Builders of CNC plasma and flame cutting tables, and small shops that refit their own, need a powered torch lifter: the vertical axis that carries the torch over the plate. They order it from a catalogue and fit it themselves. It must follow warped plate during a cut. Before each pierce it must find the plate's surface, even where paint or water spoils electrical contact, without denting thin sheet. It works upright all day among dust, sparks and spatter. If power fails, the torch must stay where it is.

The lifter bolts to the table's cross carriage with four M6 screws, 40 mm apart along the travel and 100 mm across it. A separate height controller supplies 24 V DC of either polarity, at most 2.5 A, through a four-pin GX16 connector. Pins 1 and 2 carry the drive current; pins 3 and 4 return the plate signal to a normally closed input. No other wires are available, so the lifter must protect its own ends of travel. The torch has a round 35 mm barrel, and the user tilts it by hand for bevels.

The maker is a small machine and sheet-metal shop that builds 1,000 a year. It can't pay for moulds, dies or casting patterns. The price is in the middle of the market. Owners service the lifter with ordinary hand tools and no soldering iron.

| Target | Value |
|---|---|
| Travel | 130 mm |
| Speed | 40 mm/s |
| Payload on the torch's axis | 5 kg |
| Force on the plate when finding it, 1.5 kg torch | 35 N at most |
| Bevel setting | at least 20° each way |
| Body, without torch holder | 135 mm wide, 85 mm deep at most |
| Length drawn in, with torch holder | 600 mm at most |
| Mass without torch | 6.5 kg at most |
| Time between greasings | at least 80 h |

# The design

### What the torch asks of the axis

The torch hangs beside the lifter, not under it. With room for a holder, its axis comes 119 mm from the lifter's own. The 5 kg payload gives 50 N there, a moment of 6 N·m. The worse case is a torch driven onto the plate at the motor's peak thrust. That is about 270 N, or 32 N·m, and it sizes the guides and the holder.

### One round opening to seal

A carriage on an open rail would be simple, but it needs a slot as long as the stroke, facing the spatter. I choose a round ram that leaves through one hole, inside a stock rubber bellows. The bellows is 71 mm across, so the ram's axis stands 39 mm off the machine and leaves 3.5 mm behind the folds.

The ram is a 25 mm steel tube with an 18 mm bore, hardened, ground and chromed to run in a flanged ball bush. Its section modulus is about 970 mm³ at its weakest place, a small vent hole, so 32 N·m gives 33 MPa there.

### Keeping the ram from turning

A round ram in round bushes would let the torch swing. The ram is therefore locked into a carriage on two 12 mm shafts, 84 mm apart, each with a long ball bush. With the ram fully out, the carriage and the ram's bush are 62.5 mm apart between centres. There 32 N·m becomes 515 N at each, against 980 N rated for the ram's bush and 2 × 657 N for the pair.

The shafts lie either side of the ram. Placed in front and behind, two 21 mm bushes and the 40 mm window for the nut take 82 mm before any walls, and the depth limit is 85. Side by side, the body comes to 122 mm wide over its screw heads.

Three bushes on parallel axes would fight each other. The shafts' seats in the ram plate are 0.3 mm large, so the shafts take their line from the extended ram before their end screws are tightened.

### A screw meant to hold by itself

A belt or a ball screw could run back under the torch, and there is no wire for a brake. A Tr16 x 4 screw at about 35 per cent efficiency can't be driven by its load, since anything under half holds.

At 4 mm a turn, 40 mm/s needs 600 rpm. A 24 V gearmotor gives that at 0.26 N·m and 1.4 A: 2π × 0.26 × 0.35 / 0.004 = 143 N, taken as 140. Lifting 6.5 kg takes 64 N, and drag and acceleration bring it to about 78 N.

The screw runs inside the hollow ram. In line behind a solid ram it would add a stroke to the length: 512 + 130 = 642 mm, over the 600 allowed. It is 303 stainless, its thread cut on the lathe, in a phosphor bronze nut. Two 6000 ball bearings in one block take thrust both ways.

### Finding the plate by weight

A floating torch holder would press more lightly, but its switch and wire would sit in the spatter. I put the float inside. The nut's holder slides 10 mm in a window of the carriage, and the carriage simply hangs on it. When the torch lands, the nut runs on alone. After 2 to 3 mm a lug on the holder releases a switch on the carriage.

The plate then carries only the hanging weight. With 1.4 kg of ram, carriage and clamp and a 1.5 kg torch that is 28 N. A return spring would let the lifter work in any attitude, but it would add to this force, and the brief asks only for upright use.

### Ends of travel with no wire to spare

The limits sit in the motor's own circuit. Each opens it, while a diode lets the motor back off. The switch's other contact shorts the motor to brake it. Nitrile pads on the shafts stand 3 mm beyond; I estimate that the braked motor uses 1.2 of that, to be tested with 5 kg running down.

Trip points scatter from switch to switch, so each one swings about one screw and is locked by a second in a T-slot.

### Holding and tilting the torch

A slit collar grips the ram's bare tip and swings all round it. It joins a knuckle in a half lap, and a saddle turns in the knuckle's end. The barrel sits in a 90° vee under a bent strap.

At 65 mm from the tilt pivot, 270 N asks for 17.6 N·m. One pivot screw holds about 6. A second M5 screw, 18 mm away in an arc slot, adds at most 4,000 N × 0.2 × 2 faces × 18 mm = 29 N·m, with both tightened to 4 N·m. But one face is only the screw's head; the lap alone gives 14.4 N·m. Whether the joint holds is to be tested, and it needs a larger screw if it slips.

### Plates, not castings

With no dies or patterns, the frame is milled 6061 plate on dowels, its related bores finished in one set-up. Steel for the back and end plates, about 360 cm³, would add 1.9 kg and bring the lifter to 7.4 kg. The cover and cable trough are laser cut and bent. Motor, coupling, bearings, bushes, bellows, felt, switches and connectors are bought.

### Leads that unplug

A passive board behind the bearing block joins four leads, each with a plug of its own size. The moving plate switch has a flat cable that stands on edge and rolls in a steel trough. This cable and the limits' lead pass under the block's arms, which clear the back plate by 16 mm.

### Building and opening it

1. Fit and set the limits, trough and board on the back plate.
2. Build ram plate, shafts, carriage, screw and bearing block as one slide on the bench. Lower it onto its dowels and screw it from behind.
3. Run the ram out, tighten the shafts, and run it in.
4. Add motor plate, motor and bellows, glue the felt into the plates' edges, and fit the cover.

To take the slide out again, the owner must first unbolt the lifter from the machine, as the slide's screws are behind. It then lifts out once the cover and motor are off and the flat cable is unclipped and unplugged, with no soldering. The nut is greased through a nipple under the cover.

### Check against the brief

- **Travel:** met, 130 mm between limits set at assembly.
- **Speed:** met, 40 mm/s at the motor's rated 600 rpm. How closely it follows warped plate is to be tested with the controller.
- **Payload:** met, 78 N needed of 140 N; the guides hold with the ram fully out.
- **Force on the plate:** 28 N by weight; to be tested. A 5 kg torch presses with about 63 N; whether that dents thin sheet must be tested too.
- **Bevel:** partly met. The joint gives 25° each way, but with the ram drawn in, a long barrel leaned 20° inwards can touch the body. With the arm turned to the front, the saddle itself leans the barrel 20° to either side, and it passes the bellows with 119 − 17.5 − 35.5 = 66 mm to spare. Whether the saddle's two set screws hold a leaned torch at 270 N is to be tested.
- **Barrel:** met for size, 35 mm; the strap's grip at 270 N is to be tested.
- **Body:** met, 122 mm wide and 74.5 mm deep at the bellows.
- **Length:** met, 512 mm with the clamp level.
- **Mass:** 5.5 kg estimated; to be weighed.
- **Greasing:** planned every 100 h; to be tested. The cover's eight screws must come out each time.
- **Mounting, connector and supply:** met, with four M6 threads at 40 x 100 mm and a GX16 socket; the motor draws 1.4 A of the 2.5 A at its rating.
- **Holding without power:** not yet shown. The thread holds while its friction exceeds 4 / (π × 14) × cos 15° = 0.09; 35 per cent assumes 0.16, but greased bronze can come near 0.1. To be tested under vibration with fresh grease; if it creeps, it needs a finer lead and a faster motor.
- **Dust and spatter:** to be tested. The ram is sealed, but the cover clears the plates' edges by 0.25 mm, and fine dust would creep in there. A felt strip 2 mm deep is therefore let 1.5 mm into the edges all round, and the cover squeezes it to 1.75. It must hold back the dust yet pass the air that the bellows draws from inside. At full speed that is about 2,900 mm² × 40 mm/s = 116 cm³/s, through a gap of 0.25 × 1,012 = 253 mm², or 0.46 m/s. Whether the felt does both is to be tested. So is the rubber bellows under spatter; if it burns through, it needs a heat-resistant sleeve.
- **Service:** partly met. It needs no soldering if a switch is replaced complete with its lead; the two limits share one. Ordinary tools aren't enough, though: a new limit is set against a gauge on the dowels. A setting without it must be worked out.
- **Price:** not costed; parts and machining time at 1,000 a year must be priced before release.

The tightest point is the float. I estimate that the motor coasts 5 to 7 mm after the plate switch opens, and little more than 7 is left. A longer coast would press the torch down with the screw's thrust, so this is the first thing to test. The lifter also reports no position, and it works upright only.

Must the torch also lean 20° towards the gantry with the ram drawn in? That would take a longer arm, which loads the guides more.

design.py (build123d, millimetres) builds the pieces and their assembly, and ends with product, the parts list, where each made piece names the folder of its shop programs. Its other words: bodies: what moves as one, the first standing still; joins: how the copies of a body hold; joints: a tree, each at 0 in the pose drawn; after: joints that move first; holds_by: the pair that keeps a setting, or hand, or load; loose: taken away before the rest moves; stops: copies that meet at the end of a range; couples: gears, screws, belts and cables; followers: pushed along until they touch; springs: their two ends; cables: drawn only; order: each copy with the way it comes from, and how far; show: about six seconds of the product at work; part_of: the larger machine; yearly: how many are made in a year; spec: the ratings, loads, sizes and flows of such a product; turn: leaves its place by turning; drives: what moves each axis; tools: tool points with their payload. Part 1 of 3:

FILE: design.py
"""CNC cutting torch lifter, 130 mm stroke, 24 V DC. It lies on its back with the ram along +x; in use +x points down."""
import math

from build123d import *


# Threads and holes
PITCH = {3: 0.5, 4: 0.7, 5: 0.8, 6: 1, 12: 1.5}
CORE = {3: 2.5, 4: 3.3, 5: 4.2, 6: 5, 12: 10.5}
CLEAR = {3: 3.4, 4: 4.5, 5: 5.5}
LEAD_IN = 0.5
SLIP = 0.03  # a reamed or bored seat over its ground shaft

# Frame
BODY_L, BODY_W = 265, 117
BASE_T = 8
END_T, END_H, END_R = 10, 62, 2
AXIS_H = END_H / 2  # the ram's axis over the back plate
AXIS_Z = BASE_T + AXIS_H
COVER_T, COVER_R, COVER_GAP, COVER_HEM = 0.91, 1, 0.25, 0.3
COVER_HOLE, WAFER_D, WAFER_T = 3.6, 7, 1.2  # M3 screws with thin flat heads
COVER_LOW_X = (-61.5, -BODY_L + 61.5)
COVER_LOW_Z, COVER_HIGH_Z = 4, 61
COVER_TAP, COVER_MOUTH = 8, 3.6
FELT_W, FELT_SEAT, FELT_AT = 1.5, 1.5, 1.75  # let into the plates' edges, inside the cover's screws; 2 deep when free, and the cover squeezes it to 1.75
FOOT_TAP, FOOT_SINK_D, FOOT_SINK = 10, 7.5, 4.4  # M4 screws from behind
DOWEL_D, DOWEL_L, DOWEL_SEAT, DOWEL_FIT = 4, 10, 6, 0.03
RAM_PLATE_SCREWS, RAM_PLATE_DOWELS = (-51, -27, 27, 51), (-39, 39)
MOTOR_PLATE_SCREWS, MOTOR_PLATE_DOWELS = (-26, 3, 51), (-12, 36)
MOUNT_PITCH = (40, 100)  # four M6 for the machine's carriage; its screws go in 8 at most

# Lift
STROKE, OVERRUN = 130, 3  # between the limits; on to each pad, of which the braked motor takes 1.2
FLOAT = 10  # of the nut in the carriage: 2.6 opens the plate switch, and the rest takes 5 to 7 of coasting from full speed
SHAFT_Y = 42
SHAFT_D, SHAFT_SEAT, SHAFT_TAP = 12, 4, 11
SHAFT_PLAY = 0.3  # in the ram plate: with the ram fully out the shafts take their line from it, and then their screws are tightened
PAD_D, PAD_BORE, PAD_T = 21, 11.4, 9.5  # 60 Shore A: they give 1.2 under the peak thrust if a limit fails
BUSH_D, BUSH_L, BUSH_SPAN, BUSH_ROOT, BUSH_GROOVE = 21, 57, 46, 20, 1.3  # LM12LUU
GUIDE_D, GUIDE_L, GUIDE_FLANGE, GUIDE_FLANGE_T, GUIDE_PCD, GUIDE_SINK = 40, 59, 50, 8, 51, 5.1  # LMK25UU
BUSH_X = -END_T - PAD_T - OVERRUN - STROKE - BUSH_L
CARRIAGE_W, CARRIAGE_LOW, CARRIAGE_HIGH, CARRIAGE_MID = 112, 17, 19, 44
WING_AT, WING_L, WING_HIGH = 2, 43.2, 18  # between the bushes' circlips
CARRIAGE_X = BUSH_X + (BUSH_L - WING_L) / 2 - WING_AT
CARRIAGE_WALL, SOCKET_FLOOR, CARRIAGE_R, WINDOW_W, WINDOW_R, SCREW_WAY = 4, 2, 6, 40, 5, 18
NUT_D, NUT_L, NUT_PRESS, NUT_FLANGE_D, NUT_FLANGE_T, NUT_FLANGE_SEAT = 24, 20, 0.05, 27, 2, 27.5
GREASE_WAY, GREASE_GROOVE_D, GREASE_HOLE = 4, 22.5, 3  # from the nipple, round the nut and into its thread
HOLDER_PLAY, CAM_RAMP, CAM_ANGLE = 0.14, 5, 45  # the holder's bevelled corners work all three switches
CAM_INSIDE, CAM_LOW, CAM_HIGH = 12, 29, 25.5  # its two lugs
CAM_Y = (WINDOW_W - HOLDER_PLAY) / 2
NUT_X = CARRIAGE_X + CARRIAGE_WALL + NUT_L / 2
RAM_D, RAM_CHAMFER = 25, 1
RAM_PLAY, CHROME = 0.012, 0.01  # g6 in the ball bush once it is plated
RAM_GROUND = RAM_D - RAM_PLAY - 2 * CHROME
RAM_BORE, RAM_L, RAM_SOCKET, RAM_SLIP = 18, 283.5, 16, 0.02
CARRIAGE_L = CARRIAGE_WALL + NUT_L + FLOAT + SOCKET_FLOOR + RAM_SOCKET
RAM_X = CARRIAGE_X + CARRIAGE_L - RAM_SOCKET
RAM_LOCKS, RAM_FLAT, RAM_FLAT_AT = (5.5, 11.5), 11.5, (3, 14)  # two set screws on a sunk flat lay it along its socket's side
RAM_VENT_D, RAM_VENT_AT = 3, 222  # the bellows breathes through the ram
PLUG_SEAT, PLUG_L, PLUG_PLAY = 18.5, 8, 0.08  # set in retaining compound

# Screw drive
THREAD_D, THREAD_LEAD, THREAD_ROOT, THREAD_TIP, THREAD_ANGLE = 16, 4, 11.5, 1.33, 30  # Tr16 x 4, ISO 2904
NUT_MAJOR, NUT_MINOR, NUT_MOUTH, NUT_BACKLASH = 16.5, 12, 17, 0.1
BEARING_BORE, BEARING_D, BEARING_W, BEARING_RING = 10, 26, 8, 15.1  # 6000-2RS
RING_GROOVE, RING_SLOT, RING_T = 27.2, 1.3, 1.2  # DIN 472 26 x 1.2
BLOCK_W, BLOCK_TOP, BLOCK_T, BLOCK_R = 110, 18, 8, 6
BLOCK_FOOT, BLOCK_LOW, BLOCK_ARCH = 54, 15, 10  # the leads pass under its arms, so it lifts off them
BOSS_W, BOSS_T, BOSS_SHOULDER, BOSS_WAY = 36, 21, 2, 21
BLOCK_X = BUSH_X - OVERRUN - PAD_T - BLOCK_T
BLOCK_SCREWS = [(y, at) for y in (-11, 11) for at in (5, BOSS_T - 5)]
BLOCK_DOWELS = [(y, BLOCK_T / 2) for y in (-22, 22)]
BEARING_X = BLOCK_X + BOSS_T - BOSS_SHOULDER - 2 * BEARING_W
SPACER_D, SPACER_BORE, SPACER_L, LOCK_NUT_T = 14, 10.1, 3, 5
STUB_D, STUB_L, STUB_FLAT, STUB_FLAT_L = 8, 12, 3.5, 10
LOCK_THREAD_L, LOCK_PITCH, LOCK_RELIEF_D, LOCK_RELIEF_L = 7, 1, 8.5, 2  # M10 x 1
SHOULDER_D, SHOULDER_L, RELIEF_D, RELIEF_L, SCREW_L = 14, 3, 11.3, 6, 213
SEAT_Z = STUB_L + LOCK_THREAD_L + LOCK_RELIEF_L
SHOULDER_Z = SEAT_Z + 2 * BEARING_W
THREAD_Z = SHOULDER_Z + SHOULDER_L + RELIEF_L
SCREW_X = BEARING_X - SEAT_Z
COUPLING_D, COUPLING_L, COUPLING_SCREW = 20, 25, 4
COUPLING_X = SCREW_X + STUB_L - COUPLING_L - 0.5
SHAFT_L = -END_T + SHAFT_SEAT - BLOCK_X

# Gearmotor, 60 mm frame
GEAR_W, GEAR_L, GEAR_R, GEAR_OFFSET, GEAR_PCD = 60, 37, 3, 10, 70
PILOT_D, PILOT_L, OUTPUT_L = 24, 3, 15
MOTOR_FLANGE_T, MOTOR_WEB_T, MOTOR_PAD, MOTOR_SINK, GEAR_SEAM = 6, 4, 10.5, 4.2, 0.5
MOTOR_D, MOTOR_L, CAP_D, CAP_L = 50, 64, 51, 12
MOTOR_X = -BODY_L - GEAR_L
CABLE_D, OUTLET_AT, OUTLET_ANGLE = 5.5, 63, 225
OUTLET_L, OUTLET_W, OUTLET_T = 13, 11, 1.5
GLAND_Y, GLAND_Z, GLAND_L = -49, 18, 22
SOCKET_Y, SOCKET_Z = 39, 53
SOCKET_HOLE, SOCKET_WELL, SOCKET_WEB = 16.2, 20, 2  # GX16 panel hole
SOCKET_X = -BODY_L + SOCKET_WEB
GX_PC, GX_PIN, GX_THREAD, GX_FRONT, GX_FLANGE, GX_BACK, GX_CUP, GX_INSIDE = 7.6, 1.5, 16, 11.5, 19, 7.5, 4.5, 13.2
GX_RING_Z, GX_STOP, GX_SLEEVE, GX_BODY, GX_L, GX_CABLE = 3.5, 10.5, 12.9, 17, 39, 7

FOLDS, FOLD_WALL, FOLD_GAP, FOLD_D = 18, 0.85, 0.5, 71
FOLD_ROOT_D, FOLD_CREST = 50, 2.5  # a thick crest keeps each fold round
FOLD_PITCH = 2 * (FOLD_WALL + FOLD_GAP)
NECK_D, NECK_L, NECK_BEAD_D, NECK_BEAD_L, NECK_STRETCH = 43, 16.5, 47, 4, 0.3
CUFF_D, CUFF_L, CUFF_BEAD_D, CUFF_BEAD_L = 27.4, 24, 30, 4
CUFF_X = NECK_L + FOLDS * FOLD_PITCH - FOLD_GAP
BAND_W, BAND_T, BAND_SQUEEZE = 12, 0.7, 0.3
BAND_SLOT_L, BAND_SLOT_W, BAND_PITCH = 6.5, 1.1, 2.9

# Switches and wiring
SWITCH_L, SWITCH_H, SWITCH_T, SWITCH_HOLE, SWITCH_PITCH = 27.8, 15.9, 10.3, 3.1, (22.2, 10.3)  # V3
HINGE_X, HINGE_Y, LEVER_L, LEVER_W, ROLLER_D, ROLLER_RISE, PLUNGER_X = -11.5, 8.2, 25, 4.4, 4.8, 3.6, 6.3
# The lever's slope. Each switch swings 1.3 either way about the screw at its hinge, and is locked where the cam holds its roller 1.0 past the trip:
# the limits are set against a gauge on the dowels, the plate switch against its lug
LEVER_FREE, LEVER_TRIP, LEVER_HELD, LEVER_STOP = 6.9, 3.1, 0.7, 0.1
SWITCH_TAP = 8
SQUARE_NUT, SQUARE_NUT_T = 5.5, 1.8  # DIN 562 M3, in a T-slot under each switch's roller
SLOT_NECK, SLOT_DEPTH, SLOT_LIP, SLOT_W, SLOT_H, SLOT_END, WELL_AT, WELL_D = 3.2, 6.4, 1.2, 6, 2, -3, 8.5, 8.5
TAG_L, TAG_W, TAG_T, TAG_EYE, COM_X, NC_Y, NO_Y = 8, 4.8, 0.5, 5, -9, 4.5, -1.5
CLIP_D, CLIP_W, CLIP_T, CLIP_REACH, CLIP_TAP = 4, 10, 1.2, 10, 10
CLIP_H = 2 * CLIP_T + 0.2
SPACER_H = 5  # under the board and the carriage's clip
TROUGH_X, TROUGH_Y, TROUGH_L, TROUGH_W, TROUGH_H, TROUGH_PITCH = -118, 29, 170, 34, 11, 130
LOOP_FIXED, LOOP_MOVING, LOOP_END = (-213, 36), (14, 17.5), -96  # the flat cable's clips, on the back plate and on the carriage; its bend, with the ram in
LOOM_Y, LOOM_CLIPS = -54, (-BODY_L / 2, -95)
WIRE_D, RIBBON_T = 1.6, 1  # 0.5 mm2; the flat cable
BOARD_X, BOARD_ENDS, BOARD_W, BOARD_T, BOARD_ROW, BOARD_HOLE = -244, (-39, 51), 20, 1.6, 4, 3.2
BOARD_HOLES = [(-30, -6), (28, -6)]
VH_PITCH, VH_POST, VH_DRILL, VH_END, VH_BACK, VH_FRONT, VH_WAFER, VH_WALL, VH_CATCH, VH_H = 3.96, 1.14, 1.7, 1.95, 4.8, 2, 3.2, 1.1, 7.4, 16.5  # JST VH
XH_PITCH, XH_POST, XH_DRILL, XH_L, XH_BACK, XH_FRONT, XH_FLOOR, XH_WALL, XH_SHROUD, XH_H = 2.5, 0.64, 1, 7.4, 3.4, 2.35, 2, 0.8, 7, 9.8  # JST XH
CRIMP_L = 4  # how far a core goes into its plug
HEADERS = {"Supply": (41.5, 4, VH_PITCH), "Motor": (17.5, 2, VH_PITCH), "Limit": (-25.5, 6, VH_PITCH), "Signal": (27.5, 2, XH_PITCH)}  # along the board, poles, pitch

# Torch clamp, measured along the arm from the collar's slit end
ARM_H, ARM_W = 35, 20
HEAD_W, HEAD_L, HEAD_R, HEAD_BLEND = 35, 36.5, 3, 6
BORE_AT, BORE_PLAY, SLIT_W = 27, 0.05, 4  # it grips the ram's bare tip over 24 of its height, past the pinch screw
PINCH_AT, PINCH_SINK_D, PINCH_SINK = 7.5, 9, 9
PIVOT_AT, PIVOT_HOLE, LOCK_ARM, TILT = 81, 5.3, 18, 25
PRELOAD = 0.04
TONGUE_TIP, KNUCKLE_TIP = 97, 47
COLLAR_LAP_R, KNUCKLE_LAP_R = 22, 20
DISC_D, DISC_AT, DISC_T, DISC_BLEND = 41, 107.5, 11, 2.3
SPIGOT_D, SPIGOT_L, SPIGOT_SEAT, SPIGOT_PLAY, GROOVE_D, GROOVE_W, SWIVEL_LOCK = 18, 10, 10.5, 0.05, 16, 5.5, 5
SADDLE_W, SADDLE_H, SADDLE_T, SADDLE_BOSS_D, SADDLE_BOSS_T = 56, 42, 18.5, 36, 1.5
VEE_W, VEE_R = 34, 12
STRAP_SCREWS = (46, 32)
STRAP_T, STRAP_R, STRAP_KNEE_R, STRAP_FLAT, STRAP_ANGLE, STRAP_CORNER = 1.9, 18, 2, 2, 45, 1.5
DISC_FACE = DISC_AT + DISC_T
SADDLE_AT = DISC_FACE + SADDLE_BOSS_T
TORCH_D = 35  # a machine torch's barrel
TORCH_AT = SADDLE_AT + SADDLE_T - VEE_W / 2 + TORCH_D / math.sqrt(2)
CLAMP_X, CLAMP_Y, CLAMP_YAW = -176, -111.5, -2.5
CLAMP_LEAN = math.degrees(math.atan((SADDLE_H - ARM_H) / 2 / SADDLE_AT))

UP = (Align.CENTER, Align.CENTER, Align.MIN)
DOWN = (Align.CENTER, Align.CENTER, Align.MAX)


def sin(degrees):
    return math.sin(math.radians(degrees))


def cos(degrees):
    return math.cos(math.radians(degrees))


def tan(degrees):
    return math.tan(math.radians(degrees))


def roller_at(slope):
    """The centre of a microswitch's roller, from the middle of its case."""
    return HINGE_X + LEVER_L * cos(slope) - ROLLER_RISE * sin(slope), HINGE_Y + LEVER_L * sin(slope) + ROLLER_RISE * cos(slope)


HELD_REACH = roller_at(LEVER_HELD)[1] + ROLLER_D / 2
TRIP_RISE = roller_at(LEVER_TRIP)[1] - roller_at(LEVER_HELD)[1]
TRIP_AHEAD = ROLLER_D / 2 * tan(CAM_ANGLE / 2) + TRIP_RISE / tan(CAM_ANGLE)  # the roller on the ramp, before the dwell
CAM_DWELL = NUT_L - 2 * CAM_RAMP
SWITCH_Y = CAM_Y + HELD_REACH
LIMIT_SHIFT = CAM_DWELL / 2 + TRIP_AHEAD - roller_at(LEVER_TRIP)[0]
LIMIT_X = (NUT_X - LIMIT_SHIFT, NUT_X + STROKE + LIMIT_SHIFT)
ZERO_X = NUT_X - CAM_DWELL / 2 + roller_at(LEVER_HELD)[0]  # seated, the plate switch's roller stands on the end of the dwell
SWITCH_HOLES = [(side * SWITCH_PITCH[0] / 2, -side * SWITCH_PITCH[1] / 2) for side in (-1, 1)]
GEAR_SCREWS = [(-GEAR_OFFSET + GEAR_PCD / 2 * cos(a), GEAR_PCD / 2 * sin(a)) for a in (45, 135, 225, 315)]
GUIDE_SCREWS = [(GUIDE_PCD / 2 * cos(a), GUIDE_PCD / 2 * sin(a)) for a in (45, 135, 225, 315)]
SHAFTS = [(-SHAFT_Y, 0), (SHAFT_Y, 0)]
FOOT_SCREWS = [(-END_T / 2, y) for y in RAM_PLATE_SCREWS] + [(BLOCK_X + at, y) for y, at in BLOCK_SCREWS] + [(-BODY_L + END_T / 2, y) for y in MOTOR_PLATE_SCREWS]
DOWELS = [(-END_T / 2, y) for y in RAM_PLATE_DOWELS] + [(BLOCK_X + at, y) for y, at in BLOCK_DOWELS] + [(-BODY_L + END_T / 2, y) for y in MOTOR_PLATE_DOWELS]
MOUNTS = [(-BODY_L / 2 + i * MOUNT_PITCH[0] / 2, k * MOUNT_PITCH[1] / 2) for i in (-1, 1) for k in (-1, 1)]
LIMIT_SCREWS = [(at + way * x, y - SWITCH_Y) for at, way in zip(LIMIT_X, (-1, 1)) for x, y in SWITCH_HOLES]
ZERO_SCREWS = [(SWITCH_Y - y, ZERO_X - x - CARRIAGE_X) for x, y in SWITCH_HOLES]
LIMIT_PIVOTS, LIMIT_LOCKS, (ZERO_PIVOT, ZERO_LOCK) = LIMIT_SCREWS[::2], LIMIT_SCREWS[1::2], ZERO_SCREWS
SLOT_ANGLE = math.degrees(math.atan2(*SWITCH_PITCH))  # square to the line between a switch's screws
LIMIT_SLOTS = [Plane((x, y, BASE_T), (way * cos(SLOT_ANGLE), sin(SLOT_ANGLE), 0), (0, 0, 1)) for (x, y), way in zip(LIMIT_LOCKS, (-1, 1))]
ZERO_SLOT = Plane((ZERO_LOCK[0], WING_HIGH, ZERO_LOCK[1]), (-sin(SLOT_ANGLE), 0, -cos(SLOT_ANGLE)), (0, 1, 0))
TROUGH_SCREWS = [(TROUGH_X + side * TROUGH_PITCH / 2, TROUGH_Y) for side in (-1, 1)]
BOARD_SCREWS = [(BOARD_X - y, x) for x, y in BOARD_HOLES]
FIXED_CLIPS = [*[((x, LOOM_Y), 90) for x in LOOM_CLIPS], (LOOP_FIXED, -90)]
CLIP_SCREWS = [(x, y + CLIP_REACH * sin(turn)) for (x, y), turn in FIXED_CLIPS]
MOVING_CLIP_SCREW = (LOOP_MOVING[1] + CLIP_REACH, LOOP_MOVING[0])
COVER_SCREWS = [(x, COVER_LOW_Z) for x in COVER_LOW_X] + [(x, COVER_HIGH_Z) for x in (-END_T / 2, -BODY_L + END_T / 2)]
STRAP_HOLES = [(i * STRAP_SCREWS[0] / 2, k * STRAP_SCREWS[1] / 2) for i in (-1, 1) for k in (-1, 1)]
TILT_SCREWS = (PIVOT_AT, PIVOT_AT - LOCK_ARM)
STRAP_BEND_ARM = STRAP_R + STRAP_KNEE_R + STRAP_T
STRAP_KNEE = STRAP_BEND_ARM * sin(STRAP_ANGLE) + STRAP_FLAT * cos(STRAP_ANGLE)  # where its flat ears begin


def facing(point, outward):
    """A hole's or screw's place on a face."""
    return Location(Plane(origin=point, z_dir=outward))


def drill_depth(size, depth):
    """How deep the core hole under a blind thread goes."""
    return depth + 2 * PITCH[size]


def tapped_hole(size, depth):
    Hole(size / 2, depth)
    Hole(CORE[size] / 2, drill_depth(size, depth))


def cover_hole():
    tapped_hole(3, COVER_TAP)
    CounterSinkHole(3 / 2, COVER_MOUTH / 2, COVER_TAP, counter_sink_angle=90)


def dowel_hole():
    Hole((DOWEL_D + DOWEL_FIT) / 2, DOWEL_SEAT)
    Hole((DOWEL_D - 0.2) / 2, DOWEL_SEAT + 1)


def seat(d, depth=None):
    """A bore with its lead-in chamfer."""
    CounterSinkHole(d / 2, d / 2 + LEAD_IN, depth, counter_sink_angle=90)


def switch_slot():
    """A T-slot below z = 0, from under a switch's screw along +x to the well that its nut drops into."""
    with BuildPart() as slot:
        for width, top, height in ((SLOT_NECK, 0, SLOT_DEPTH), (SLOT_W, SLOT_LIP, SLOT_H)):
            with BuildSketch(Plane.XY.offset(-top)):
                with Locations(((SLOT_END + WELL_AT) / 2, 0)):
                    SlotCenterToCenter(WELL_AT - SLOT_END, width)
            extrude(amount=-height)
        with Locations((WELL_AT, 0)):
            Cylinder(WELL_D / 2, SLOT_LIP + SLOT_H, align=DOWN)
    return slot.part


# ---------------------------------------------------------------- frame


def make_back_plate():
    slot = switch_slot()
    with BuildPart() as plate:
        Box(BODY_L, BODY_W, BASE_T, align=(Align.MAX, Align.CENTER, Align.MIN))
        with Locations(*[facing((x, y, 0), (0, 0, -1)) for x, y in FOOT_SCREWS]):
            CounterBoreHole(CLEAR[4] / 2, FOOT_SINK_D / 2, FOOT_SINK)
        with Locations(*DOWELS):
            Hole((DOWEL_D - DOWEL_FIT) / 2)
        with Locations(*MOUNTS):
            Hole(6 / 2)
        with Locations(*CLIP_SCREWS):
            Hole(4 / 2)
        with Locations(*LIMIT_PIVOTS, *TROUGH_SCREWS, *BOARD_SCREWS):
            Hole(3 / 2)
        with Locations(*LIMIT_SLOTS):
            add(slot, mode=Mode.SUBTRACT)
        with Locations(*[(-BODY_L / 2, side * BODY_W / 2, BASE_T) for side in (-1, 1)]):  # the side felts' ledges
            Box(BODY_L, 2 * FELT_SEAT, FELT_W, align=DOWN, mode=Mode.SUBTRACT)
        with Locations(*[facing((x, side * BODY_W / 2, COVER_LOW_Z), (0, side, 0)) for x in COVER_LOW_X for side in (-1, 1)]):
            cover_hole()
    return plate.part


def end_plate_outline():
    with BuildSketch() as outline:
        Rectangle(BODY_W, END_H)
        fillet(outline.vertices().group_by(Axis.Y)[-1], END_R)
    return outline.sketch


def felt_outline():
    """An end plate's felt, from the floor of its groove out to the cover."""
    with BuildSketch() as outline:
        with Locations((0, -AXIS_H)):
            Rectangle(BODY_W + 2 * COVER_GAP, END_H + COVER_GAP, align=(Align.CENTER, Align.MIN))
        fillet(outline.vertices().group_by(Axis.Y)[-1], COVER_R)
        with Locations((0, -AXIS_H)):
            Rectangle(BODY_W - 2 * FELT_SEAT, END_H - FELT_SEAT, align=(Align.CENTER, Align.MIN), mode=Mode.SUBTRACT)
    return outline.sketch


def end_plate_edge_holes(screws, dowels):
    with Locations(*[facing((y, -AXIS_H, END_T / 2), (0, -1, 0)) for y in screws]):
        tapped_hole(4, FOOT_TAP)
    with Locations(*[facing((y, -AXIS_H, END_T / 2), (0, -1, 0)) for y in dowels]):
        dowel_hole()
    with Locations(*[facing((side * BODY_W / 2, COVER_HIGH_Z - AXIS_Z, END_T / 2), (side, 0, 0)) for side in (-1, 1)]):
        cover_hole()


def make_ram_plate():
    with BuildPart() as plate:
        extrude(end_plate_outline(), END_T)
        with Locations(facing((0, 0, 0), (0, 0, -1))):
            seat(GUIDE_D + SLIP)  # LMK25 housing bore, H7
        with Locations(*GUIDE_SCREWS):
            Hole(5 / 2)
        with Locations(*[facing((y, z, 0), (0, 0, -1)) for y, z in SHAFTS]):
            Hole((SHAFT_D + SHAFT_PLAY) / 2, SHAFT_SEAT)
            Hole(CLEAR[4] / 2)
        chamfer(plate.faces().sort_by(Axis.Z)[0].edges().filter_by(GeomType.CIRCLE).filter_by(lambda edge: edge.radius == (SHAFT_D + SHAFT_PLAY) / 2), LEAD_IN)
        end_plate_edge_holes(RAM_PLATE_SCREWS, RAM_PLATE_DOWELS)
        extrude(Plane.XY.offset(FELT_AT) * felt_outline(), FELT_W / 2, both=True, mode=Mode.SUBTRACT)
    return plate.part


def make_motor_plate():
    with BuildPart() as plate:
        extrude(end_plate_outline(), END_T)
        with Locations(facing((0, 0, 0), (0, 0, -1))):
            seat(PILOT_D + SLIP)  # the 60 mm gearhead's pilot
        with Locations(*GEAR_SCREWS):
            Hole(4 / 2)
        with Locations((SOCKET_Y, SOCKET_Z - AXIS_Z, END_T)):
            CounterBoreHole(SOCKET_HOLE / 2, SOCKET_WELL / 2, END_T - SOCKET_WEB)
        with Locations((GLAND_Y, GLAND_Z - AXIS_Z)):
            Hole(12 / 2)  # M12 x 1.5
        end_plate_edge_holes(MOTOR_PLATE_SCREWS, MOTOR_PLATE_DOWELS)
        extrude(Plane.XY.offset(END_T - FELT_AT) * felt_outline(), FELT_W / 2, both=True, mode=Mode.SUBTRACT)
    return plate.part


def block_outline():
    with BuildSketch() as outline:
        with Locations((0, -BLOCK_LOW)):
            RectangleRounded(BLOCK_W, BLOCK_LOW + BLOCK_TOP, BLOCK_R, align=(Align.CENTER, Align.MIN))
        Rectangle(BLOCK_FOOT, AXIS_H, align=(Align.CENTER, Align.MAX))
        fillet(outline.vertices().group_by(Axis.Y)[1].filter_by_position(Axis.X, -BLOCK_FOOT / 2 - 1, BLOCK_FOOT / 2 + 1), BLOCK_ARCH)
    return outline.sketch


def make_bearing_block():
    with BuildPart() as block:
        extrude(block_outline(), BLOCK_T)
        with Locations((0, -AXIS_H)):
            Box(BOSS_W, AXIS_H + BLOCK_TOP, BOSS_T, align=(Align.CENTER, Align.MIN, Align.MIN))
        with Locations(facing((0, 0, 0), (0, 0, -1))):
            seat(BEARING_D, BOSS_T - BOSS_SHOULDER)  # 6000 bearings, H7
            Hole(BOSS_WAY / 2)
        with Locations((0, 0, BEARING_X - BLOCK_X)):
            Cylinder(RING_GROOVE / 2, RING_SLOT, align=DOWN, mode=Mode.SUBTRACT)
        with Locations(*[(y, z, BLOCK_T) for y, z in SHAFTS]):
            seat(SHAFT_D + SLIP)
        with Locations(*[facing((y, -AXIS_H, at), (0, -1, 0)) for y, at in BLOCK_SCREWS]):
            tapped_hole(4, FOOT_TAP)
        with Locations(*[facing((y, -AXIS_H, at), (0, -1, 0)) for y, at in BLOCK_DOWELS]):
            dowel_hole()
    return block.part


COVER_IN, COVER_TOP = BODY_W / 2 + COVER_GAP, BASE_T + END_H + COVER_GAP
COVER_HOLES = [((x, side * (COVER_IN + COVER_T), z), (0, side, 0)) for side in (-1, 1) for x, z in COVER_SCREWS]


def make_cover():
    with BuildPart() as cover:
        with BuildSketch(Plane.YZ):
            for wall, mode in ((COVER_T, Mode.ADD), (0, Mode.SUBTRACT)):
                RectangleRounded(2 * (COVER_IN + wall), 2 * (COVER_TOP + wall), COVER_R + wall, mode=mode)
            with Locations((0, COVER_HEM)):
                Rectangle(2 * BODY_W, 2 * COVER_TOP, align=(Align.CENTER, Align.MAX), mode=Mode.SUBTRACT)
        extrude(amount=-BODY_L)
        with Locations(*[facing(*hole) for hole in COVER_HOLES]):
            Hole(COVER_HOLE / 2, 2 * COVER_T)
    return cover.part


def make_end_felt():
    with BuildPart() as felt:
        extrude(felt_outline(), FELT_W / 2, both=True)
    return felt.part


def make_side_felt():
    with BuildPart() as felt:
        Box(BODY_L, FELT_SEAT + COVER_GAP, FELT_W, align=DOWN)
    return felt.part


def make_guide_shaft():
    with BuildPart() as shaft:
        Cylinder(SHAFT_D / 2, SHAFT_L, align=UP)
        chamfer(shaft.edges().filter_by(GeomType.CIRCLE), LEAD_IN)
        with Locations((0, 0, SHAFT_L)):
            tapped_hole(4, SHAFT_TAP)
    return shaft.part


def make_stop_pad():
    with BuildPart() as pad:
        Cylinder(PAD_D / 2, PAD_T, align=UP)
        Hole(PAD_BORE / 2)
    return pad.part


def make_cable_trough():  # the flat cable stands on edge in it, and rolls from wall to wall
    with BuildPart() as trough:
        with BuildSketch(Plane.YZ):
            for wall, mode in ((0, Mode.ADD), (COVER_T, Mode.SUBTRACT)):
                with Locations((0, wall)):
                    RectangleRounded(TROUGH_W - 2 * wall, 2 * TROUGH_H, COVER_R + COVER_T - wall, align=(Align.CENTER, Align.MIN), mode=mode)
            with Locations((0, TROUGH_H)):
                Rectangle(2 * TROUGH_W, 2 * TROUGH_H, align=(Align.CENTER, Align.MIN), mode=Mode.SUBTRACT)
        extrude(amount=TROUGH_L / 2, both=True)
        with GridLocations(TROUGH_PITCH, 0, 2, 1):
            Hole(CLEAR[3] / 2)
    return trough.part


def header_pins(name):
    """Where a header's pins stand on the board, pin 1 first."""
    at, poles, pitch = HEADERS[name]
    return [(at + ((poles - 1) / 2 - k) * pitch, BOARD_ROW) for k in range(poles)]


def make_junction_board():  # every inner lead plugs into it; it carries the limits' diodes and the motor's suppressor
    with BuildPart() as board:
        with Locations((BOARD_ENDS[0], 0)):
            Box(BOARD_ENDS[1] - BOARD_ENDS[0], BOARD_W, BOARD_T, align=(Align.MIN, Align.CENTER, Align.MIN))
        with Locations(*BOARD_HOLES):
            Hole(BOARD_HOLE / 2)
        for name, (_, _, pitch) in HEADERS.items():
            with Locations(*header_pins(name)):
                Hole({VH_PITCH: VH_DRILL, XH_PITCH: XH_DRILL}[pitch] / 2)
    return board.part


# ---------------------------------------------------------------- screw, nut, carriage and ram


def thread_groove(floor_d, mouth_d, floor_w):
    """One turn of a trapezoidal groove, starting on +x at z = 0."""
    mouth_w = floor_w + abs(mouth_d - floor_d) * tan(THREAD_ANGLE / 2)
    with BuildPart() as groove:
        with BuildLine():
            Helix(THREAD_LEAD, THREAD_LEAD, floor_d / 2)
        with BuildSketch(Plane.XZ):
            Polygon((floor_d / 2, -floor_w / 2), (mouth_d / 2, -mouth_w / 2), (mouth_d / 2, mouth_w / 2), (floor_d / 2, floor_w / 2), align=None)
        sweep(is_frenet=True)
    return groove.part


THREAD_RAMP = (THREAD_D - RELIEF_D) / 2
THREAD_START = THREAD_Z - THREAD_LEAD / 2  # where the groove first crosses +x
NUT_THREAD_START = (SCREW_X + THREAD_START + THREAD_LEAD / 2 - NUT_X) % THREAD_LEAD - 4 * THREAD_LEAD


def make_lead_screw():  # its thread is cut on the lathe, not rolled
    groove = thread_groove(THREAD_ROOT, THREAD_D + 0.6, THREAD_TIP)
    with BuildPart() as screw:
        with BuildSketch(Plane.XZ):
            Polygon(
                (0, 0), (STUB_D / 2 - LEAD_IN, 0), (STUB_D / 2, LEAD_IN), (STUB_D / 2, STUB_L),
                (LOCK_RELIEF_D / 2, STUB_L), (BEARING_BORE / 2, STUB_L + (BEARING_BORE - LOCK_RELIEF_D) / 2),
                (BEARING_BORE / 2, SEAT_Z - LOCK_RELIEF_L), (LOCK_RELIEF_D / 2, SEAT_Z - LOCK_RELIEF_L),
                (LOCK_RELIEF_D / 2, SEAT_Z), (BEARING_BORE / 2, SEAT_Z), (BEARING_BORE / 2, SHOULDER_Z),
                (SHOULDER_D / 2, SHOULDER_Z), (SHOULDER_D / 2, SHOULDER_Z + SHOULDER_L),
                (RELIEF_D / 2, SHOULDER_Z + SHOULDER_L), (RELIEF_D / 2, THREAD_Z), (THREAD_D / 2, THREAD_Z),
                (THREAD_D / 2, SCREW_L - THREAD_RAMP), (RELIEF_D / 2, SCREW_L), (0, SCREW_L), align=None)
        revolve(axis=Axis.Z)
        with Locations((0, STUB_FLAT, 0)):  # for the coupling's set screw
            Box(STUB_D, STUB_D, STUB_FLAT_L, align=(Align.CENTER, Align.MIN, Align.MIN), mode=Mode.SUBTRACT)
        with Locations(*[(0, 0, z) for z in range(int(THREAD_START), SCREW_L + 2, THREAD_LEAD)]):
            add(groove, mode=Mode.SUBTRACT)
    return screw.part


def make_bearing_spacer():
    with BuildPart() as spacer:
        Cylinder(SPACER_D / 2, SPACER_L, align=UP)
        Hole(SPACER_BORE / 2)
    return spacer.part


def make_lead_nut():  # packed with lithium grease NLGI 2, and greased again through the nipple every 100 hours
    groove = thread_groove(NUT_MAJOR, NUT_MINOR - 0.6, THREAD_TIP + NUT_BACKLASH)
    with BuildPart() as nut:
        Cylinder((NUT_D + NUT_PRESS) / 2, NUT_L)
        chamfer(nut.edges().sort_by(Axis.Z)[0], LEAD_IN)
        with Locations((0, 0, NUT_L / 2)):
            Cylinder(NUT_FLANGE_D / 2, NUT_FLANGE_T, align=DOWN)
        Cylinder(NUT_D, GREASE_WAY, mode=Mode.SUBTRACT)
        Cylinder(GREASE_GROOVE_D / 2, GREASE_WAY)
        with Locations(*[facing((0, 0, side * NUT_L / 2), (0, 0, side)) for side in (-1, 1)]):
            CounterSinkHole(NUT_MINOR / 2, NUT_MOUTH / 2, NUT_L, counter_sink_angle=90)
        with Locations(*[(0, 0, NUT_THREAD_START + k * THREAD_LEAD) for k in range(8)]):
            add(groove, mode=Mode.SUBTRACT)
        with Locations(facing((0, NUT_D / 2, 0), (0, 1, 0))):
            Hole(GREASE_HOLE / 2, NUT_D / 2)
    return nut.part


def holder_outline():
    """The holder seen from above; its ramps also clear the window's radii."""
    with BuildSketch() as outline:
        Rectangle(2 * CAM_Y, NUT_L)
        chamfer(outline.vertices(), CAM_RAMP)
    return outline.sketch


def make_nut_holder():  # its lower lug trips the limits; its upper lug holds the plate switch down while the carriage hangs on it
    with BuildPart() as holder:
        extrude(Plane.XZ.offset(-CAM_HIGH) * holder_outline(), CAM_HIGH + CAM_LOW, dir=(0, -1, 0))
        with Locations((CAM_INSIDE, CARRIAGE_HIGH)):
            Box(WINDOW_W, CAM_HIGH, NUT_L, align=(Align.MAX, Align.MIN, Align.CENTER), mode=Mode.SUBTRACT)
        with Locations((-CAM_INSIDE, -CARRIAGE_LOW)):
            Box(WINDOW_W, CAM_LOW, NUT_L, align=(Align.MIN, Align.MAX, Align.CENTER), mode=Mode.SUBTRACT)
        with Locations((0, 0, NUT_L / 2)):
            Hole(NUT_FLANGE_SEAT / 2, NUT_FLANGE_T)
        with Locations((0, 0, NUT_L / 2 - NUT_FLANGE_T)):
            seat(NUT_D)  # H7
        with Locations(facing((0, CARRIAGE_HIGH, 0), (0, 1, 0))):
            Hole(6 / 2, CARRIAGE_HIGH)  # DIN 71412 grease nipple, M6
    return holder.part


def carriage_outline():
    with BuildSketch() as outline:
        with Locations((0, -CARRIAGE_LOW)):
            RectangleRounded(CARRIAGE_W, CARRIAGE_LOW + CARRIAGE_HIGH, CARRIAGE_R, align=(Align.CENTER, Align.MIN))
    return outline.sketch


def window_outline():
    with BuildSketch() as outline:
        with Locations((0, CARRIAGE_WALL)):
            RectangleRounded(WINDOW_W, NUT_L + FLOAT, WINDOW_R, align=(Align.CENTER, Align.MIN))
    return outline.sketch


def make_carriage():
    wings = [side * (CARRIAGE_MID + CARRIAGE_W) / 2 for side in (-1, 1)]
    slot = switch_slot()
    with BuildPart() as carriage:
        extrude(carriage_outline(), CARRIAGE_L)
        for at, way in ((WING_AT, DOWN), (WING_AT + WING_L, UP)):
            with Locations(*[(y, 0, at) for y in wings]):
                Box(CARRIAGE_W, CARRIAGE_W, CARRIAGE_L, align=way, mode=Mode.SUBTRACT)
        with Locations(*[(y, WING_HIGH) for y in wings]):
            Box(CARRIAGE_W, CARRIAGE_HIGH, CARRIAGE_L, align=(Align.CENTER, Align.MIN, Align.MIN), mode=Mode.SUBTRACT)
        with Locations(*[(y, z, WING_AT + WING_L) for y, z in SHAFTS]):
            seat(BUSH_D + SLIP)  # LM12L housing bores, H7
        with Locations((0, 0, CARRIAGE_L)):
            seat(RAM_D + RAM_SLIP, RAM_SOCKET)
            Hole(SCREW_WAY / 2)
        extrude(Plane.XZ * window_outline(), CARRIAGE_W, both=True, mode=Mode.SUBTRACT)
        with Locations(*[facing((0, CARRIAGE_HIGH, CARRIAGE_L - RAM_SOCKET + at), (0, 1, 0)) for at in RAM_LOCKS]):
            Hole(4 / 2, CARRIAGE_HIGH)
        with Locations(facing((ZERO_PIVOT[0], WING_HIGH, ZERO_PIVOT[1]), (0, 1, 0))):
            tapped_hole(3, SWITCH_TAP)
        with Locations(ZERO_SLOT):
            add(slot, mode=Mode.SUBTRACT)
        with Locations(facing((MOVING_CLIP_SCREW[0], -CARRIAGE_LOW, MOVING_CLIP_SCREW[1]), (0, -1, 0))):
            tapped_hole(4, CLIP_TAP)
    return carriage.part


def make_ram():
    with BuildPart() as ram:
        Cylinder(RAM_GROUND / 2, RAM_L, align=UP)
        chamfer(ram.edges().filter_by(GeomType.CIRCLE), RAM_CHAMFER)
        Hole(RAM_BORE / 2)
        with Locations((0, 0, RAM_L)):
            seat(PLUG_SEAT, PLUG_L)
        with Locations((0, RAM_FLAT, RAM_FLAT_AT[0])):
            Box(RAM_D, RAM_D, RAM_FLAT_AT[1] - RAM_FLAT_AT[0], align=(Align.CENTER, Align.MIN, Align.MIN), mode=Mode.SUBTRACT)
        with Locations(facing((0, RAM_D / 2, RAM_VENT_AT), (0, 1, 0))):
            Hole(RAM_VENT_D / 2, RAM_D / 2)
    return ram.part


def make_ram_plug():  # keeps spatter off the screw
    with BuildPart() as plug:
        Cylinder((PLUG_SEAT - PLUG_PLAY) / 2, PLUG_L, align=UP)
        chamfer(plug.edges().sort_by(Axis.Z)[0], LEAD_IN)
    return plug.part


# ---------------------------------------------------------------- torch clamp


def collar_outline():
    neck = HEAD_L + (HEAD_W - ARM_W) / 2
    with BuildSketch() as outline:
        Polygon((0, -HEAD_W / 2), (HEAD_L, -HEAD_W / 2), (neck, -ARM_W / 2), (TONGUE_TIP, -ARM_W / 2),
                (TONGUE_TIP, ARM_W / 2), (neck, ARM_W / 2), (HEAD_L, HEAD_W / 2), (0, HEAD_W / 2), align=None)
        fillet(outline.vertices().group_by(Axis.X)[2], HEAD_BLEND)
        fillet(outline.vertices().filter_by_position(Axis.X, 0, HEAD_L), HEAD_R)
    return outline.sketch


def tilt_slot():
    with BuildSketch() as slot:
        with BuildLine(mode=Mode.PRIVATE):
            arc = CenterArc((PIVOT_AT, 0), LOCK_ARM, 180 - TILT, 2 * TILT)
        SlotArc(arc, CLEAR[5])
    return slot.sketch


def make_collar():
    with BuildPart() as collar:
        extrude(collar_outline(), ARM_H / 2, both=True)
        with BuildSketch(Plane.XZ):  # the tongue's round end
            with Locations((TONGUE_TIP - ARM_H / 2, 0)):
                Rectangle(ARM_H, ARM_H, align=(Align.MIN, Align.CENTER))
                Circle(ARM_H / 2, mode=Mode.SUBTRACT)
        extrude(amount=ARM_W, both=True, mode=Mode.SUBTRACT)
        with BuildSketch(Plane.XZ):  # the half lap
            with Locations((KNUCKLE_TIP + ARM_H / 2 - COLLAR_LAP_R, 0)):
                SlotOverall(TONGUE_TIP, 2 * COLLAR_LAP_R, align=(Align.MIN, Align.CENTER))
        extrude(amount=-HEAD_W, mode=Mode.SUBTRACT)
        with Locations((BORE_AT, 0, ARM_H / 2)):
            seat(RAM_D + BORE_PLAY)
        Box(BORE_AT, SLIT_W, ARM_H, align=(Align.MIN, Align.CENTER, Align.CENTER), mode=Mode.SUBTRACT)
        with Locations(facing((PINCH_AT, -HEAD_W / 2, 0), (0, -1, 0))):
            CounterBoreHole(CLEAR[5] / 2, PINCH_SINK_D / 2, PINCH_SINK, HEAD_W / 2)
            Hole(5 / 2)
        with Locations(facing((PIVOT_AT, 0, 0), (0, -1, 0))):
            Hole(PIVOT_HOLE / 2)
        extrude(Plane.XZ * tilt_slot(), ARM_W, mode=Mode.SUBTRACT)
    return collar.part


def make_knuckle():
    with BuildPart() as knuckle:
        with BuildSketch(Plane.YZ.offset(DISC_AT)):
            Rectangle(2 * DISC_D, 2 * DISC_D)
        extrude(amount=DISC_T)
        with BuildSketch(Plane.YZ.offset(DISC_AT)):
            Rectangle(ARM_W, ARM_H)
        extrude(amount=KNUCKLE_TIP - DISC_AT)
        fillet(knuckle.faces().filter_by(Plane.YZ).sort_by(Axis.X)[1].inner_wires()[0].edges(), DISC_BLEND)
        with Locations(facing((KNUCKLE_TIP, 0, 0), (1, 0, 0))):  # turned round
            Cylinder(DISC_D / 2, DISC_FACE - KNUCKLE_TIP, align=UP, mode=Mode.INTERSECT)
        with Locations(facing((DISC_FACE, 0, 0), (1, 0, 0))):
            Hole(SPIGOT_D / 2, SPIGOT_SEAT)
        chamfer(knuckle.faces().sort_by(Axis.X)[-1].edges(), LEAD_IN)
        with BuildSketch(Plane.XZ):  # the tongue's round end
            with Locations((KNUCKLE_TIP + ARM_H / 2, 0)):
                Rectangle(ARM_H, ARM_H, align=(Align.MAX, Align.CENTER))
                Circle(ARM_H / 2, mode=Mode.SUBTRACT)
        extrude(amount=ARM_W, both=True, mode=Mode.SUBTRACT)
        with BuildSketch(Plane.XZ):  # the half lap
            with Locations((PIVOT_AT + KNUCKLE_LAP_R, 0)):
                SlotOverall(PIVOT_AT, 2 * KNUCKLE_LAP_R, align=(Align.MAX, Align.CENTER))
        extrude(amount=ARM_W, mode=Mode.SUBTRACT)
        with Locations(*[facing((at, 0, 0), (0, -1, 0)) for at in TILT_SCREWS]):
            Hole(5 / 2)
        with Locations(*[facing((DISC_FACE - SWIVEL_LOCK, y * DISC_D / 2, z * DISC_D / 2), (0, y, z)) for y, z in ((1, 0), (0, -1))]):
            Hole(5 / 2, DISC_D / 2)
    return knuckle.part


def saddle_outline():
    """The saddle seen along the torch, from its back face."""
    with BuildSketch() as outline:
        Polygon((0, -SADDLE_W / 2), (SADDLE_T, -SADDLE_W / 2), (SADDLE_T, -VEE_W / 2), (SADDLE_T - VEE_W / 2, 0),
                (SADDLE_T, VEE_W / 2), (SADDLE_T, SADDLE_W / 2), (0, SADDLE_W / 2), align=None)
        fillet(outline.vertices().group_by(Axis.X)[1], VEE_R)
    return outline.sketch


def make_saddle():
    with BuildPart() as saddle:
        extrude(saddle_outline(), SADDLE_H / 2, both=True)
        with Locations(facing((0, 0, 0), (-1, 0, 0))):
            Cylinder(SADDLE_BOSS_D / 2, SADDLE_BOSS_T, align=UP)
            Cylinder((SPIGOT_D - SPIGOT_PLAY) / 2, SADDLE_BOSS_T + SPIGOT_L, align=UP)
        chamfer(saddle.faces().sort_by(Axis.X)[0].edges(), LEAD_IN)
        with BuildSketch(Plane.YZ.offset(-SADDLE_BOSS_T - SWIVEL_LOCK)):  # the set screws' groove
            Circle(SPIGOT_D / 2)
            Circle(GROOVE_D / 2, mode=Mode.SUBTRACT)
        extrude(amount=GROOVE_W / 2, both=True, mode=Mode.SUBTRACT)
        with Locations(*[facing((0, y, z), (1, 0, 0)) for y, z in STRAP_HOLES]):
            Hole(5 / 2)
    return saddle.part


def make_saddle_strap():
    rise = STRAP_BEND_ARM * (1 - cos(STRAP_ANGLE)) + STRAP_FLAT * sin(STRAP_ANGLE)
    with BuildPart() as strap:
        with BuildSketch():
            with BuildLine():
                for layer in (0, STRAP_T):
                    crown = CenterArc((rise - STRAP_R, 0), STRAP_R + layer, 0, STRAP_ANGLE)
                    knee = CenterArc((STRAP_KNEE_R + STRAP_T, STRAP_KNEE), STRAP_KNEE_R + STRAP_T - layer, 180, STRAP_ANGLE)
                    Line(crown @ 1, knee @ 1)
                    Line(knee @ 0, (layer, SADDLE_W / 2))
                Line((0, SADDLE_W / 2), (STRAP_T, SADDLE_W / 2))
                mirror(about=Plane.XZ)
            make_face()
        extrude(amount=SADDLE_H / 2, both=True)
        fillet(strap.edges().filter_by(Axis.X), STRAP_CORNER)
        with Locations(*[facing((0, y, z), (1, 0, 0)) for y, z in STRAP_HOLES]):
            Hole(CLEAR[5] / 2)
    return strap.part


# ---------------------------------------------------------------- bought units


def make_gearhead():
    with BuildPart() as gearhead:
        with BuildSketch():
            with Locations((-GEAR_OFFSET, 0)):
                RectangleRounded(GEAR_W, GEAR_W, GEAR_R)
        extrude(amount=-GEAR_L)
        chamfer(gearhead.faces().sort_by(Axis.Z)[0].edges(), GEAR_SEAM)
        Cylinder(PILOT_D / 2, PILOT_L, align=UP)
        with Locations((0, 0, PILOT_L)):
            Hole(STUB_D / 2 + 0.03, 15)
        with Locations(*GEAR_SCREWS):
            Hole(CLEAR[4] / 2)
    return gearhead.part


def make_motor():
    with BuildPart() as motor:
        with BuildSketch():
            RectangleRounded(GEAR_W, GEAR_W, GEAR_R)
        extrude(amount=-MOTOR_FLANGE_T)
        chamfer(motor.faces().sort_by(Axis.Z)[-1].edges(), GEAR_SEAM)
        with BuildSketch(Plane.XY.offset(-MOTOR_WEB_T)):  # a pad stays at each corner
            Rectangle(GEAR_W, GEAR_W - 2 * MOTOR_PAD)
            Rectangle(GEAR_W - 2 * MOTOR_PAD, GEAR_W)
        extrude(amount=-MOTOR_FLANGE_T, mode=Mode.SUBTRACT)
        with Locations(facing((0, 0, -MOTOR_FLANGE_T), (0, 0, -1))), PolarLocations(GEAR_PCD / 2, 4, 45):
            CounterBoreHole(CLEAR[4] / 2, FOOT_SINK_D / 2, MOTOR_SINK)
        Cylinder(MOTOR_D / 2, MOTOR_FLANGE_T + MOTOR_L, align=DOWN)
        way = Vector(cos(OUTLET_ANGLE), sin(OUTLET_ANGLE), 0)
        with BuildSketch(Plane(origin=way * (MOTOR_D / 2 + OUTLET_T) - Vector(0, 0, OUTLET_AT), x_dir=(0, 0, 1), z_dir=way)):  # the cable's flat grommet
            RectangleRounded(OUTLET_L, OUTLET_W, 1.5)
        extrude(amount=-2 * OUTLET_T)
    return motor.part


def make_motor_cap():
    with BuildPart() as cap:
        Cylinder(CAP_D / 2, CAP_L, align=DOWN)
        fillet(cap.edges().sort_by(Axis.Z)[0], 1.5)
    return cap.part


def make_output_shaft():
    with BuildPart() as shaft:
        with Locations((0, 0, OUTPUT_L)):
            Cylinder(STUB_D / 2, OUTPUT_L + 15 - PILOT_L - 0.05, align=DOWN)
        chamfer(shaft.edges().sort_by(Axis.Z)[-1], LEAD_IN)
        with Locations((0, STUB_FLAT, OUTPUT_L)):
            Box(STUB_D, STUB_D, STUB_L, align=(Align.CENTER, Align.MIN, Align.MAX), mode=Mode.SUBTRACT)
    return shaft.part


COUPLING_LOCKS = [(at, way, reach) for at in (COUPLING_SCREW, COUPLING_L - COUPLING_SCREW) for way, reach in (((0, 1), STUB_FLAT), ((1, 0), STUB_D / 2))]


def make_coupling():
    with BuildPart() as coupling:
        Cylinder(COUPLING_D / 2, COUPLING_L, align=UP)
        chamfer(coupling.edges().filter_by(GeomType.CIRCLE), LEAD_IN)
        Hole(STUB_D / 2 + 0.01)
        for k in range(4):  # the flexing beams
            with Locations(Location((0, 0, COUPLING_L / 2 + 2 * k - 3), 180 * k)):
                with Locations((4, 0)):
                    Box(COUPLING_D, COUPLING_D, 0.6, mode=Mode.SUBTRACT)
        with Locations(*[facing((y * COUPLING_D / 2, z * COUPLING_D / 2, at), (y, z, 0)) for at, (y, z), _ in COUPLING_LOCKS]):
            Hole(4 / 2, COUPLING_D / 2)
    return coupling.part


def make_bearing_ring(bore, outside):
    with BuildPart() as ring:
        Cylinder(outside / 2, BEARING_W, align=UP)
        Hole(bore / 2)
        chamfer([e for e in ring.edges().filter_by(GeomType.CIRCLE) if round(2 * e.radius, 1) in (BEARING_BORE, BEARING_D)], 0.3)
    return ring.part


def make_bore_circlip():
    with BuildPart() as ring:
        with BuildSketch():
            Circle(RING_GROOVE / 2)
            with Locations((0, -0.56)):
                Circle(RING_GROOVE / 2 - 2.24, mode=Mode.SUBTRACT)
            with Locations((-4.65, -10.2), (4.65, -10.2)):  # lugs
                Circle(2)
                Circle(1, mode=Mode.SUBTRACT)
            Rectangle(5.3, RING_GROOVE, align=(Align.CENTER, Align.MAX), mode=Mode.SUBTRACT)
        extrude(amount=RING_T)
    return ring.part


def make_bush_circlip():
    with BuildPart() as ring:
        with BuildSketch():
            with Locations((0, 0.54)):
                Circle(BUSH_ROOT / 2 + 2.16)
            with Locations((-3.8, -11.4), (3.8, -11.4)):  # lugs
                Circle(2.1)
                Circle(1, mode=Mode.SUBTRACT)
            Circle(BUSH_ROOT / 2, mode=Mode.SUBTRACT)
            Rectangle(3.6, BUSH_D, align=(Align.CENTER, Align.MAX), mode=Mode.SUBTRACT)
        extrude(amount=RING_T)
    return ring.part


def make_ball_bush():
    with BuildPart() as bush:
        Cylinder(BUSH_D / 2, BUSH_L, align=UP)
        chamfer(bush.edges().filter_by(GeomType.CIRCLE), 0.4)
        with Locations(*[(0, 0, BUSH_L / 2 + side * (BUSH_SPAN - BUSH_GROOVE) / 2) for side in (-1, 1)]):
            Cylinder(BUSH_D, BUSH_GROOVE, mode=Mode.SUBTRACT)
            Cylinder(BUSH_ROOT / 2, BUSH_GROOVE)
        with Locations((0, 0, 0), (0, 0, BUSH_L)):  # the seals lie inside the sleeve
            Hole(8.7, 0.6)
        Hole(SHAFT_D / 2 + 0.02)
    return bush.part


def make_ram_bush():
    with BuildPart() as bush:
        with Locations((0, 0, -GUIDE_FLANGE_T)):
            Cylinder(GUIDE_D / 2, GUIDE_L, align=UP)
        chamfer(bush.edges().sort_by(Axis.Z)[-1], 0.8)
        with BuildSketch():
            Rectangle(GUIDE_FLANGE, GUIDE_FLANGE)
            Circle(31, mode=Mode.INTERSECT)
        extrude(amount=-GUIDE_FLANGE_T)
        with Locations(*[facing((y, z, -GUIDE_FLANGE_T), (0, 0, -1)) for y, z in GUIDE_SCREWS]):
            CounterBoreHole(CLEAR[5] / 2, 4.5, GUIDE_SINK, GUIDE_FLANGE_T)
        with Locations((0, 0, -GUIDE_FLANGE_T), (0, 0, GUIDE_L - GUIDE_FLANGE_T)):  # the seals lie inside the sleeve
            Hole(17, 1.2)
        Hole(RAM_D / 2)
    return bush.part

def bellows_outside():
    with BuildPart() as outside:
        with BuildSketch(Plane.XZ):
            with Locations((0, NECK_L)):
                Rectangle(FOLD_ROOT_D, CUFF_X - NECK_L, align=(Align.CENTER, Align.MIN))
            with Locations(*[(0, NECK_L + k * FOLD_PITCH) for k in range(FOLDS)]):
                SlotOverall(FOLD_D, FOLD_PITCH - FOLD_GAP, align=(Align.CENTER, Align.MIN))
            with Locations(*[(FOLD_ROOT_D / 2 - FOLD_GAP / 2, NECK_L + k * FOLD_PITCH) for k in range(1, FOLDS)]):
                SlotOverall(FOLD_D, FOLD_GAP, align=(Align.MIN, Align.MAX), mode=Mode.SUBTRACT)
            Rectangle(NECK_D, NECK_L, align=(Align.CENTER, Align.MIN))
            with Locations((0, 0), (0, NECK_BEAD_L / 2)):  # the rolled double hem
                RectangleRounded(NECK_BEAD_D, NECK_BEAD_L / 2, 0.8, align=(Align.CENTER, Align.MIN))
            with Locations((0, CUFF_X + CUFF_L)):
                Rectangle(CUFF_D, CUFF_L, align=(Align.CENTER, Align.MAX))
                RectangleRounded(CUFF_BEAD_D, CUFF_BEAD_L, 1.2, align=(Align.CENTER, Align.MAX))
            split(bisect_by=Plane.YZ)
        revolve(axis=Axis.Z)
    return outside.part


def bellows_room():
    with BuildPart() as room:
        with BuildSketch(Plane.XZ):
            with Locations((0, NECK_L + FOLD_WALL)):
                Rectangle(FOLD_ROOT_D, CUFF_X - NECK_L - 2 * FOLD_WALL, align=(Align.CENTER, Align.MIN))
            with Locations(*[(FOLD_ROOT_D / 2 - FOLD_GAP / 2 - FOLD_WALL, NECK_L + FOLD_WALL + k * FOLD_PITCH) for k in range(1, FOLDS)]):
                SlotOverall(FOLD_D, FOLD_PITCH - FOLD_GAP, align=(Align.MIN, Align.MAX), mode=Mode.SUBTRACT)
            with Locations(*[(0, NECK_L + FOLD_WALL + k * FOLD_PITCH) for k in range(FOLDS)]):
                SlotOverall(FOLD_D - 2 * FOLD_CREST, FOLD_GAP, align=(Align.CENTER, Align.MIN))
            Rectangle(GUIDE_D - NECK_STRETCH, NECK_L + FOLD_WALL, align=(Align.CENTER, Align.MIN))
            Rectangle(RAM_D - NECK_STRETCH, CUFF_X + CUFF_L, align=(Align.CENTER, Align.MIN))
            split(bisect_by=Plane.YZ)
        revolve(axis=Axis.Z)
    return room.part


def make_bellows():
    outside, room = bellows_outside(), bellows_room()
    with BuildPart() as bellows:
        add(outside)
        add(room, mode=Mode.SUBTRACT)
    return bellows.part


def make_hose_clip(bore, first_slot, slots, *lone_slots):
    """A perforated band; the worm's housing lies on +x, and the screw's head points to +y."""
    outer = bore / 2 + BAND_T
    with BuildPart() as clip:
        Cylinder(outer, BAND_W)
        for turn in [*lone_slots, *[first_slot + math.degrees(k * BAND_PITCH / outer) for k in range(slots)]]:
            with BuildSketch(Plane(origin=(outer * cos(turn), outer * sin(turn), 0), x_dir=(0, 0, 1), z_dir=(cos(turn), sin(turn), 0))):
                SlotOverall(BAND_SLOT_L, BAND_SLOT_W)
        extrude(amount=-2 * BAND_T, mode=Mode.SUBTRACT)
        with Locations((outer - 0.5, 0)):
            Box(3, 14, BAND_W - 0.4)
        with Locations((outer + 1, 0)):  # the band's free end
            Box(BAND_T, 10, BAND_W, align=(Align.CENTER, Align.MAX, Align.CENTER))
        with Locations(facing((outer + 4, -7, 0), (0, 1, 0))):
            Cylinder(4.6, 14, align=UP)
            Cylinder(2.5, 17, align=UP)
        with BuildSketch(Plane.XZ.offset(-9)):
            with Locations((outer + 4, 0)):
                RegularPolygon(3.5, 6, major_radius=False)
        extrude(amount=-5)
        with Locations(Location((outer + 4, 14, 0), (0, 30, 0))):
            Box(10, 3, 1.2, mode=Mode.SUBTRACT)
        Hole(bore / 2)
    return clip.part


def make_switch_case():
    with BuildPart() as case:
        Box(SWITCH_L, SWITCH_H, SWITCH_T)
        fillet(case.edges().filter_by(Axis.Z), 1)
        with Locations(*[(HINGE_X, SWITCH_H / 2 + 0.2, side * (SWITCH_T / 2 - 1.2)) for side in (-1, 1)]):  # the lever's ears
            Box(3, 2, 2.4)
        with Locations((HINGE_X, HINGE_Y)):
            Cylinder(0.8, SWITCH_T - 2, mode=Mode.SUBTRACT)
        with Locations(*SWITCH_HOLES):
            Hole(SWITCH_HOLE / 2)
        with Locations(facing((PLUNGER_X, SWITCH_H / 2, 0), (0, 1, 0))):  # the plunger's guide
            Hole(2, 6)
    return case.part


def make_switch_lever():
    """Along +x from its hinge."""
    with BuildPart() as lever:
        Cylinder(0.7, SWITCH_T - 2.2)
        with Locations((0, 0.65)):
            Box(LEVER_L, 0.5, LEVER_W, align=(Align.MIN, Align.CENTER, Align.CENTER))
        with Locations(*[(LEVER_L, ROLLER_RISE / 2 + 0.3, side * (LEVER_W / 2 - 0.25)) for side in (-1, 1)]):
            Box(3, ROLLER_RISE - 0.2, 0.5)
        with Locations((LEVER_L, ROLLER_RISE)):
            Cylinder(ROLLER_D / 2, LEVER_W - 1.2)
            Cylinder(0.8, LEVER_W + 0.6)
        with Locations(facing((PLUNGER_X - HINGE_X, 0.5, 0), (0, -1, 0))):  # the plunger
            Cylinder(1.5, 4, align=UP)
    return lever.part


def make_switch_tags():
    """COM under the case; NC and NO at the roller's end."""
    with BuildPart() as tags:
        with Locations((COM_X, -(SWITCH_H + TAG_L) / 2)):
            Box(TAG_T, TAG_L, TAG_W)
        with Locations(*[((SWITCH_L + TAG_L) / 2, y) for y in (NC_Y, NO_Y)]):
            Box(TAG_L, TAG_T, TAG_W)
        with Locations(facing((0, -SWITCH_H / 2 - TAG_EYE, 0), (1, 0, 0)), facing((SWITCH_L / 2 + TAG_EYE, 0, 0), (0, 1, 0))):
            Hole(0.8)
    return tags.part


def make_vh_header(poles):
    """It stands on z = 0; the wall on +y keys the plug and takes its latch."""
    span, wall = (poles - 1) * VH_PITCH, VH_FRONT + VH_WALL
    with BuildPart() as header:
        with Locations((0, -VH_BACK)):
            Box(span + 2 * VH_END, VH_BACK + VH_FRONT, VH_WAFER, align=(Align.CENTER, Align.MIN, Align.MIN))
        with BuildSketch(Plane.YZ):
            Polygon((VH_FRONT, 0), (wall, 0), (wall, VH_CATCH), (wall + 0.6, VH_CATCH), (wall, VH_CATCH + 2), (VH_FRONT, VH_CATCH + 2), align=None)
        extrude(amount=(span + 1.5) / 2, both=True)
        with Locations((0, 0, -3.7)), GridLocations(VH_PITCH, 0, poles, 1):
            Box(VH_POST, VH_POST, 14.6, align=UP)
    return header.part
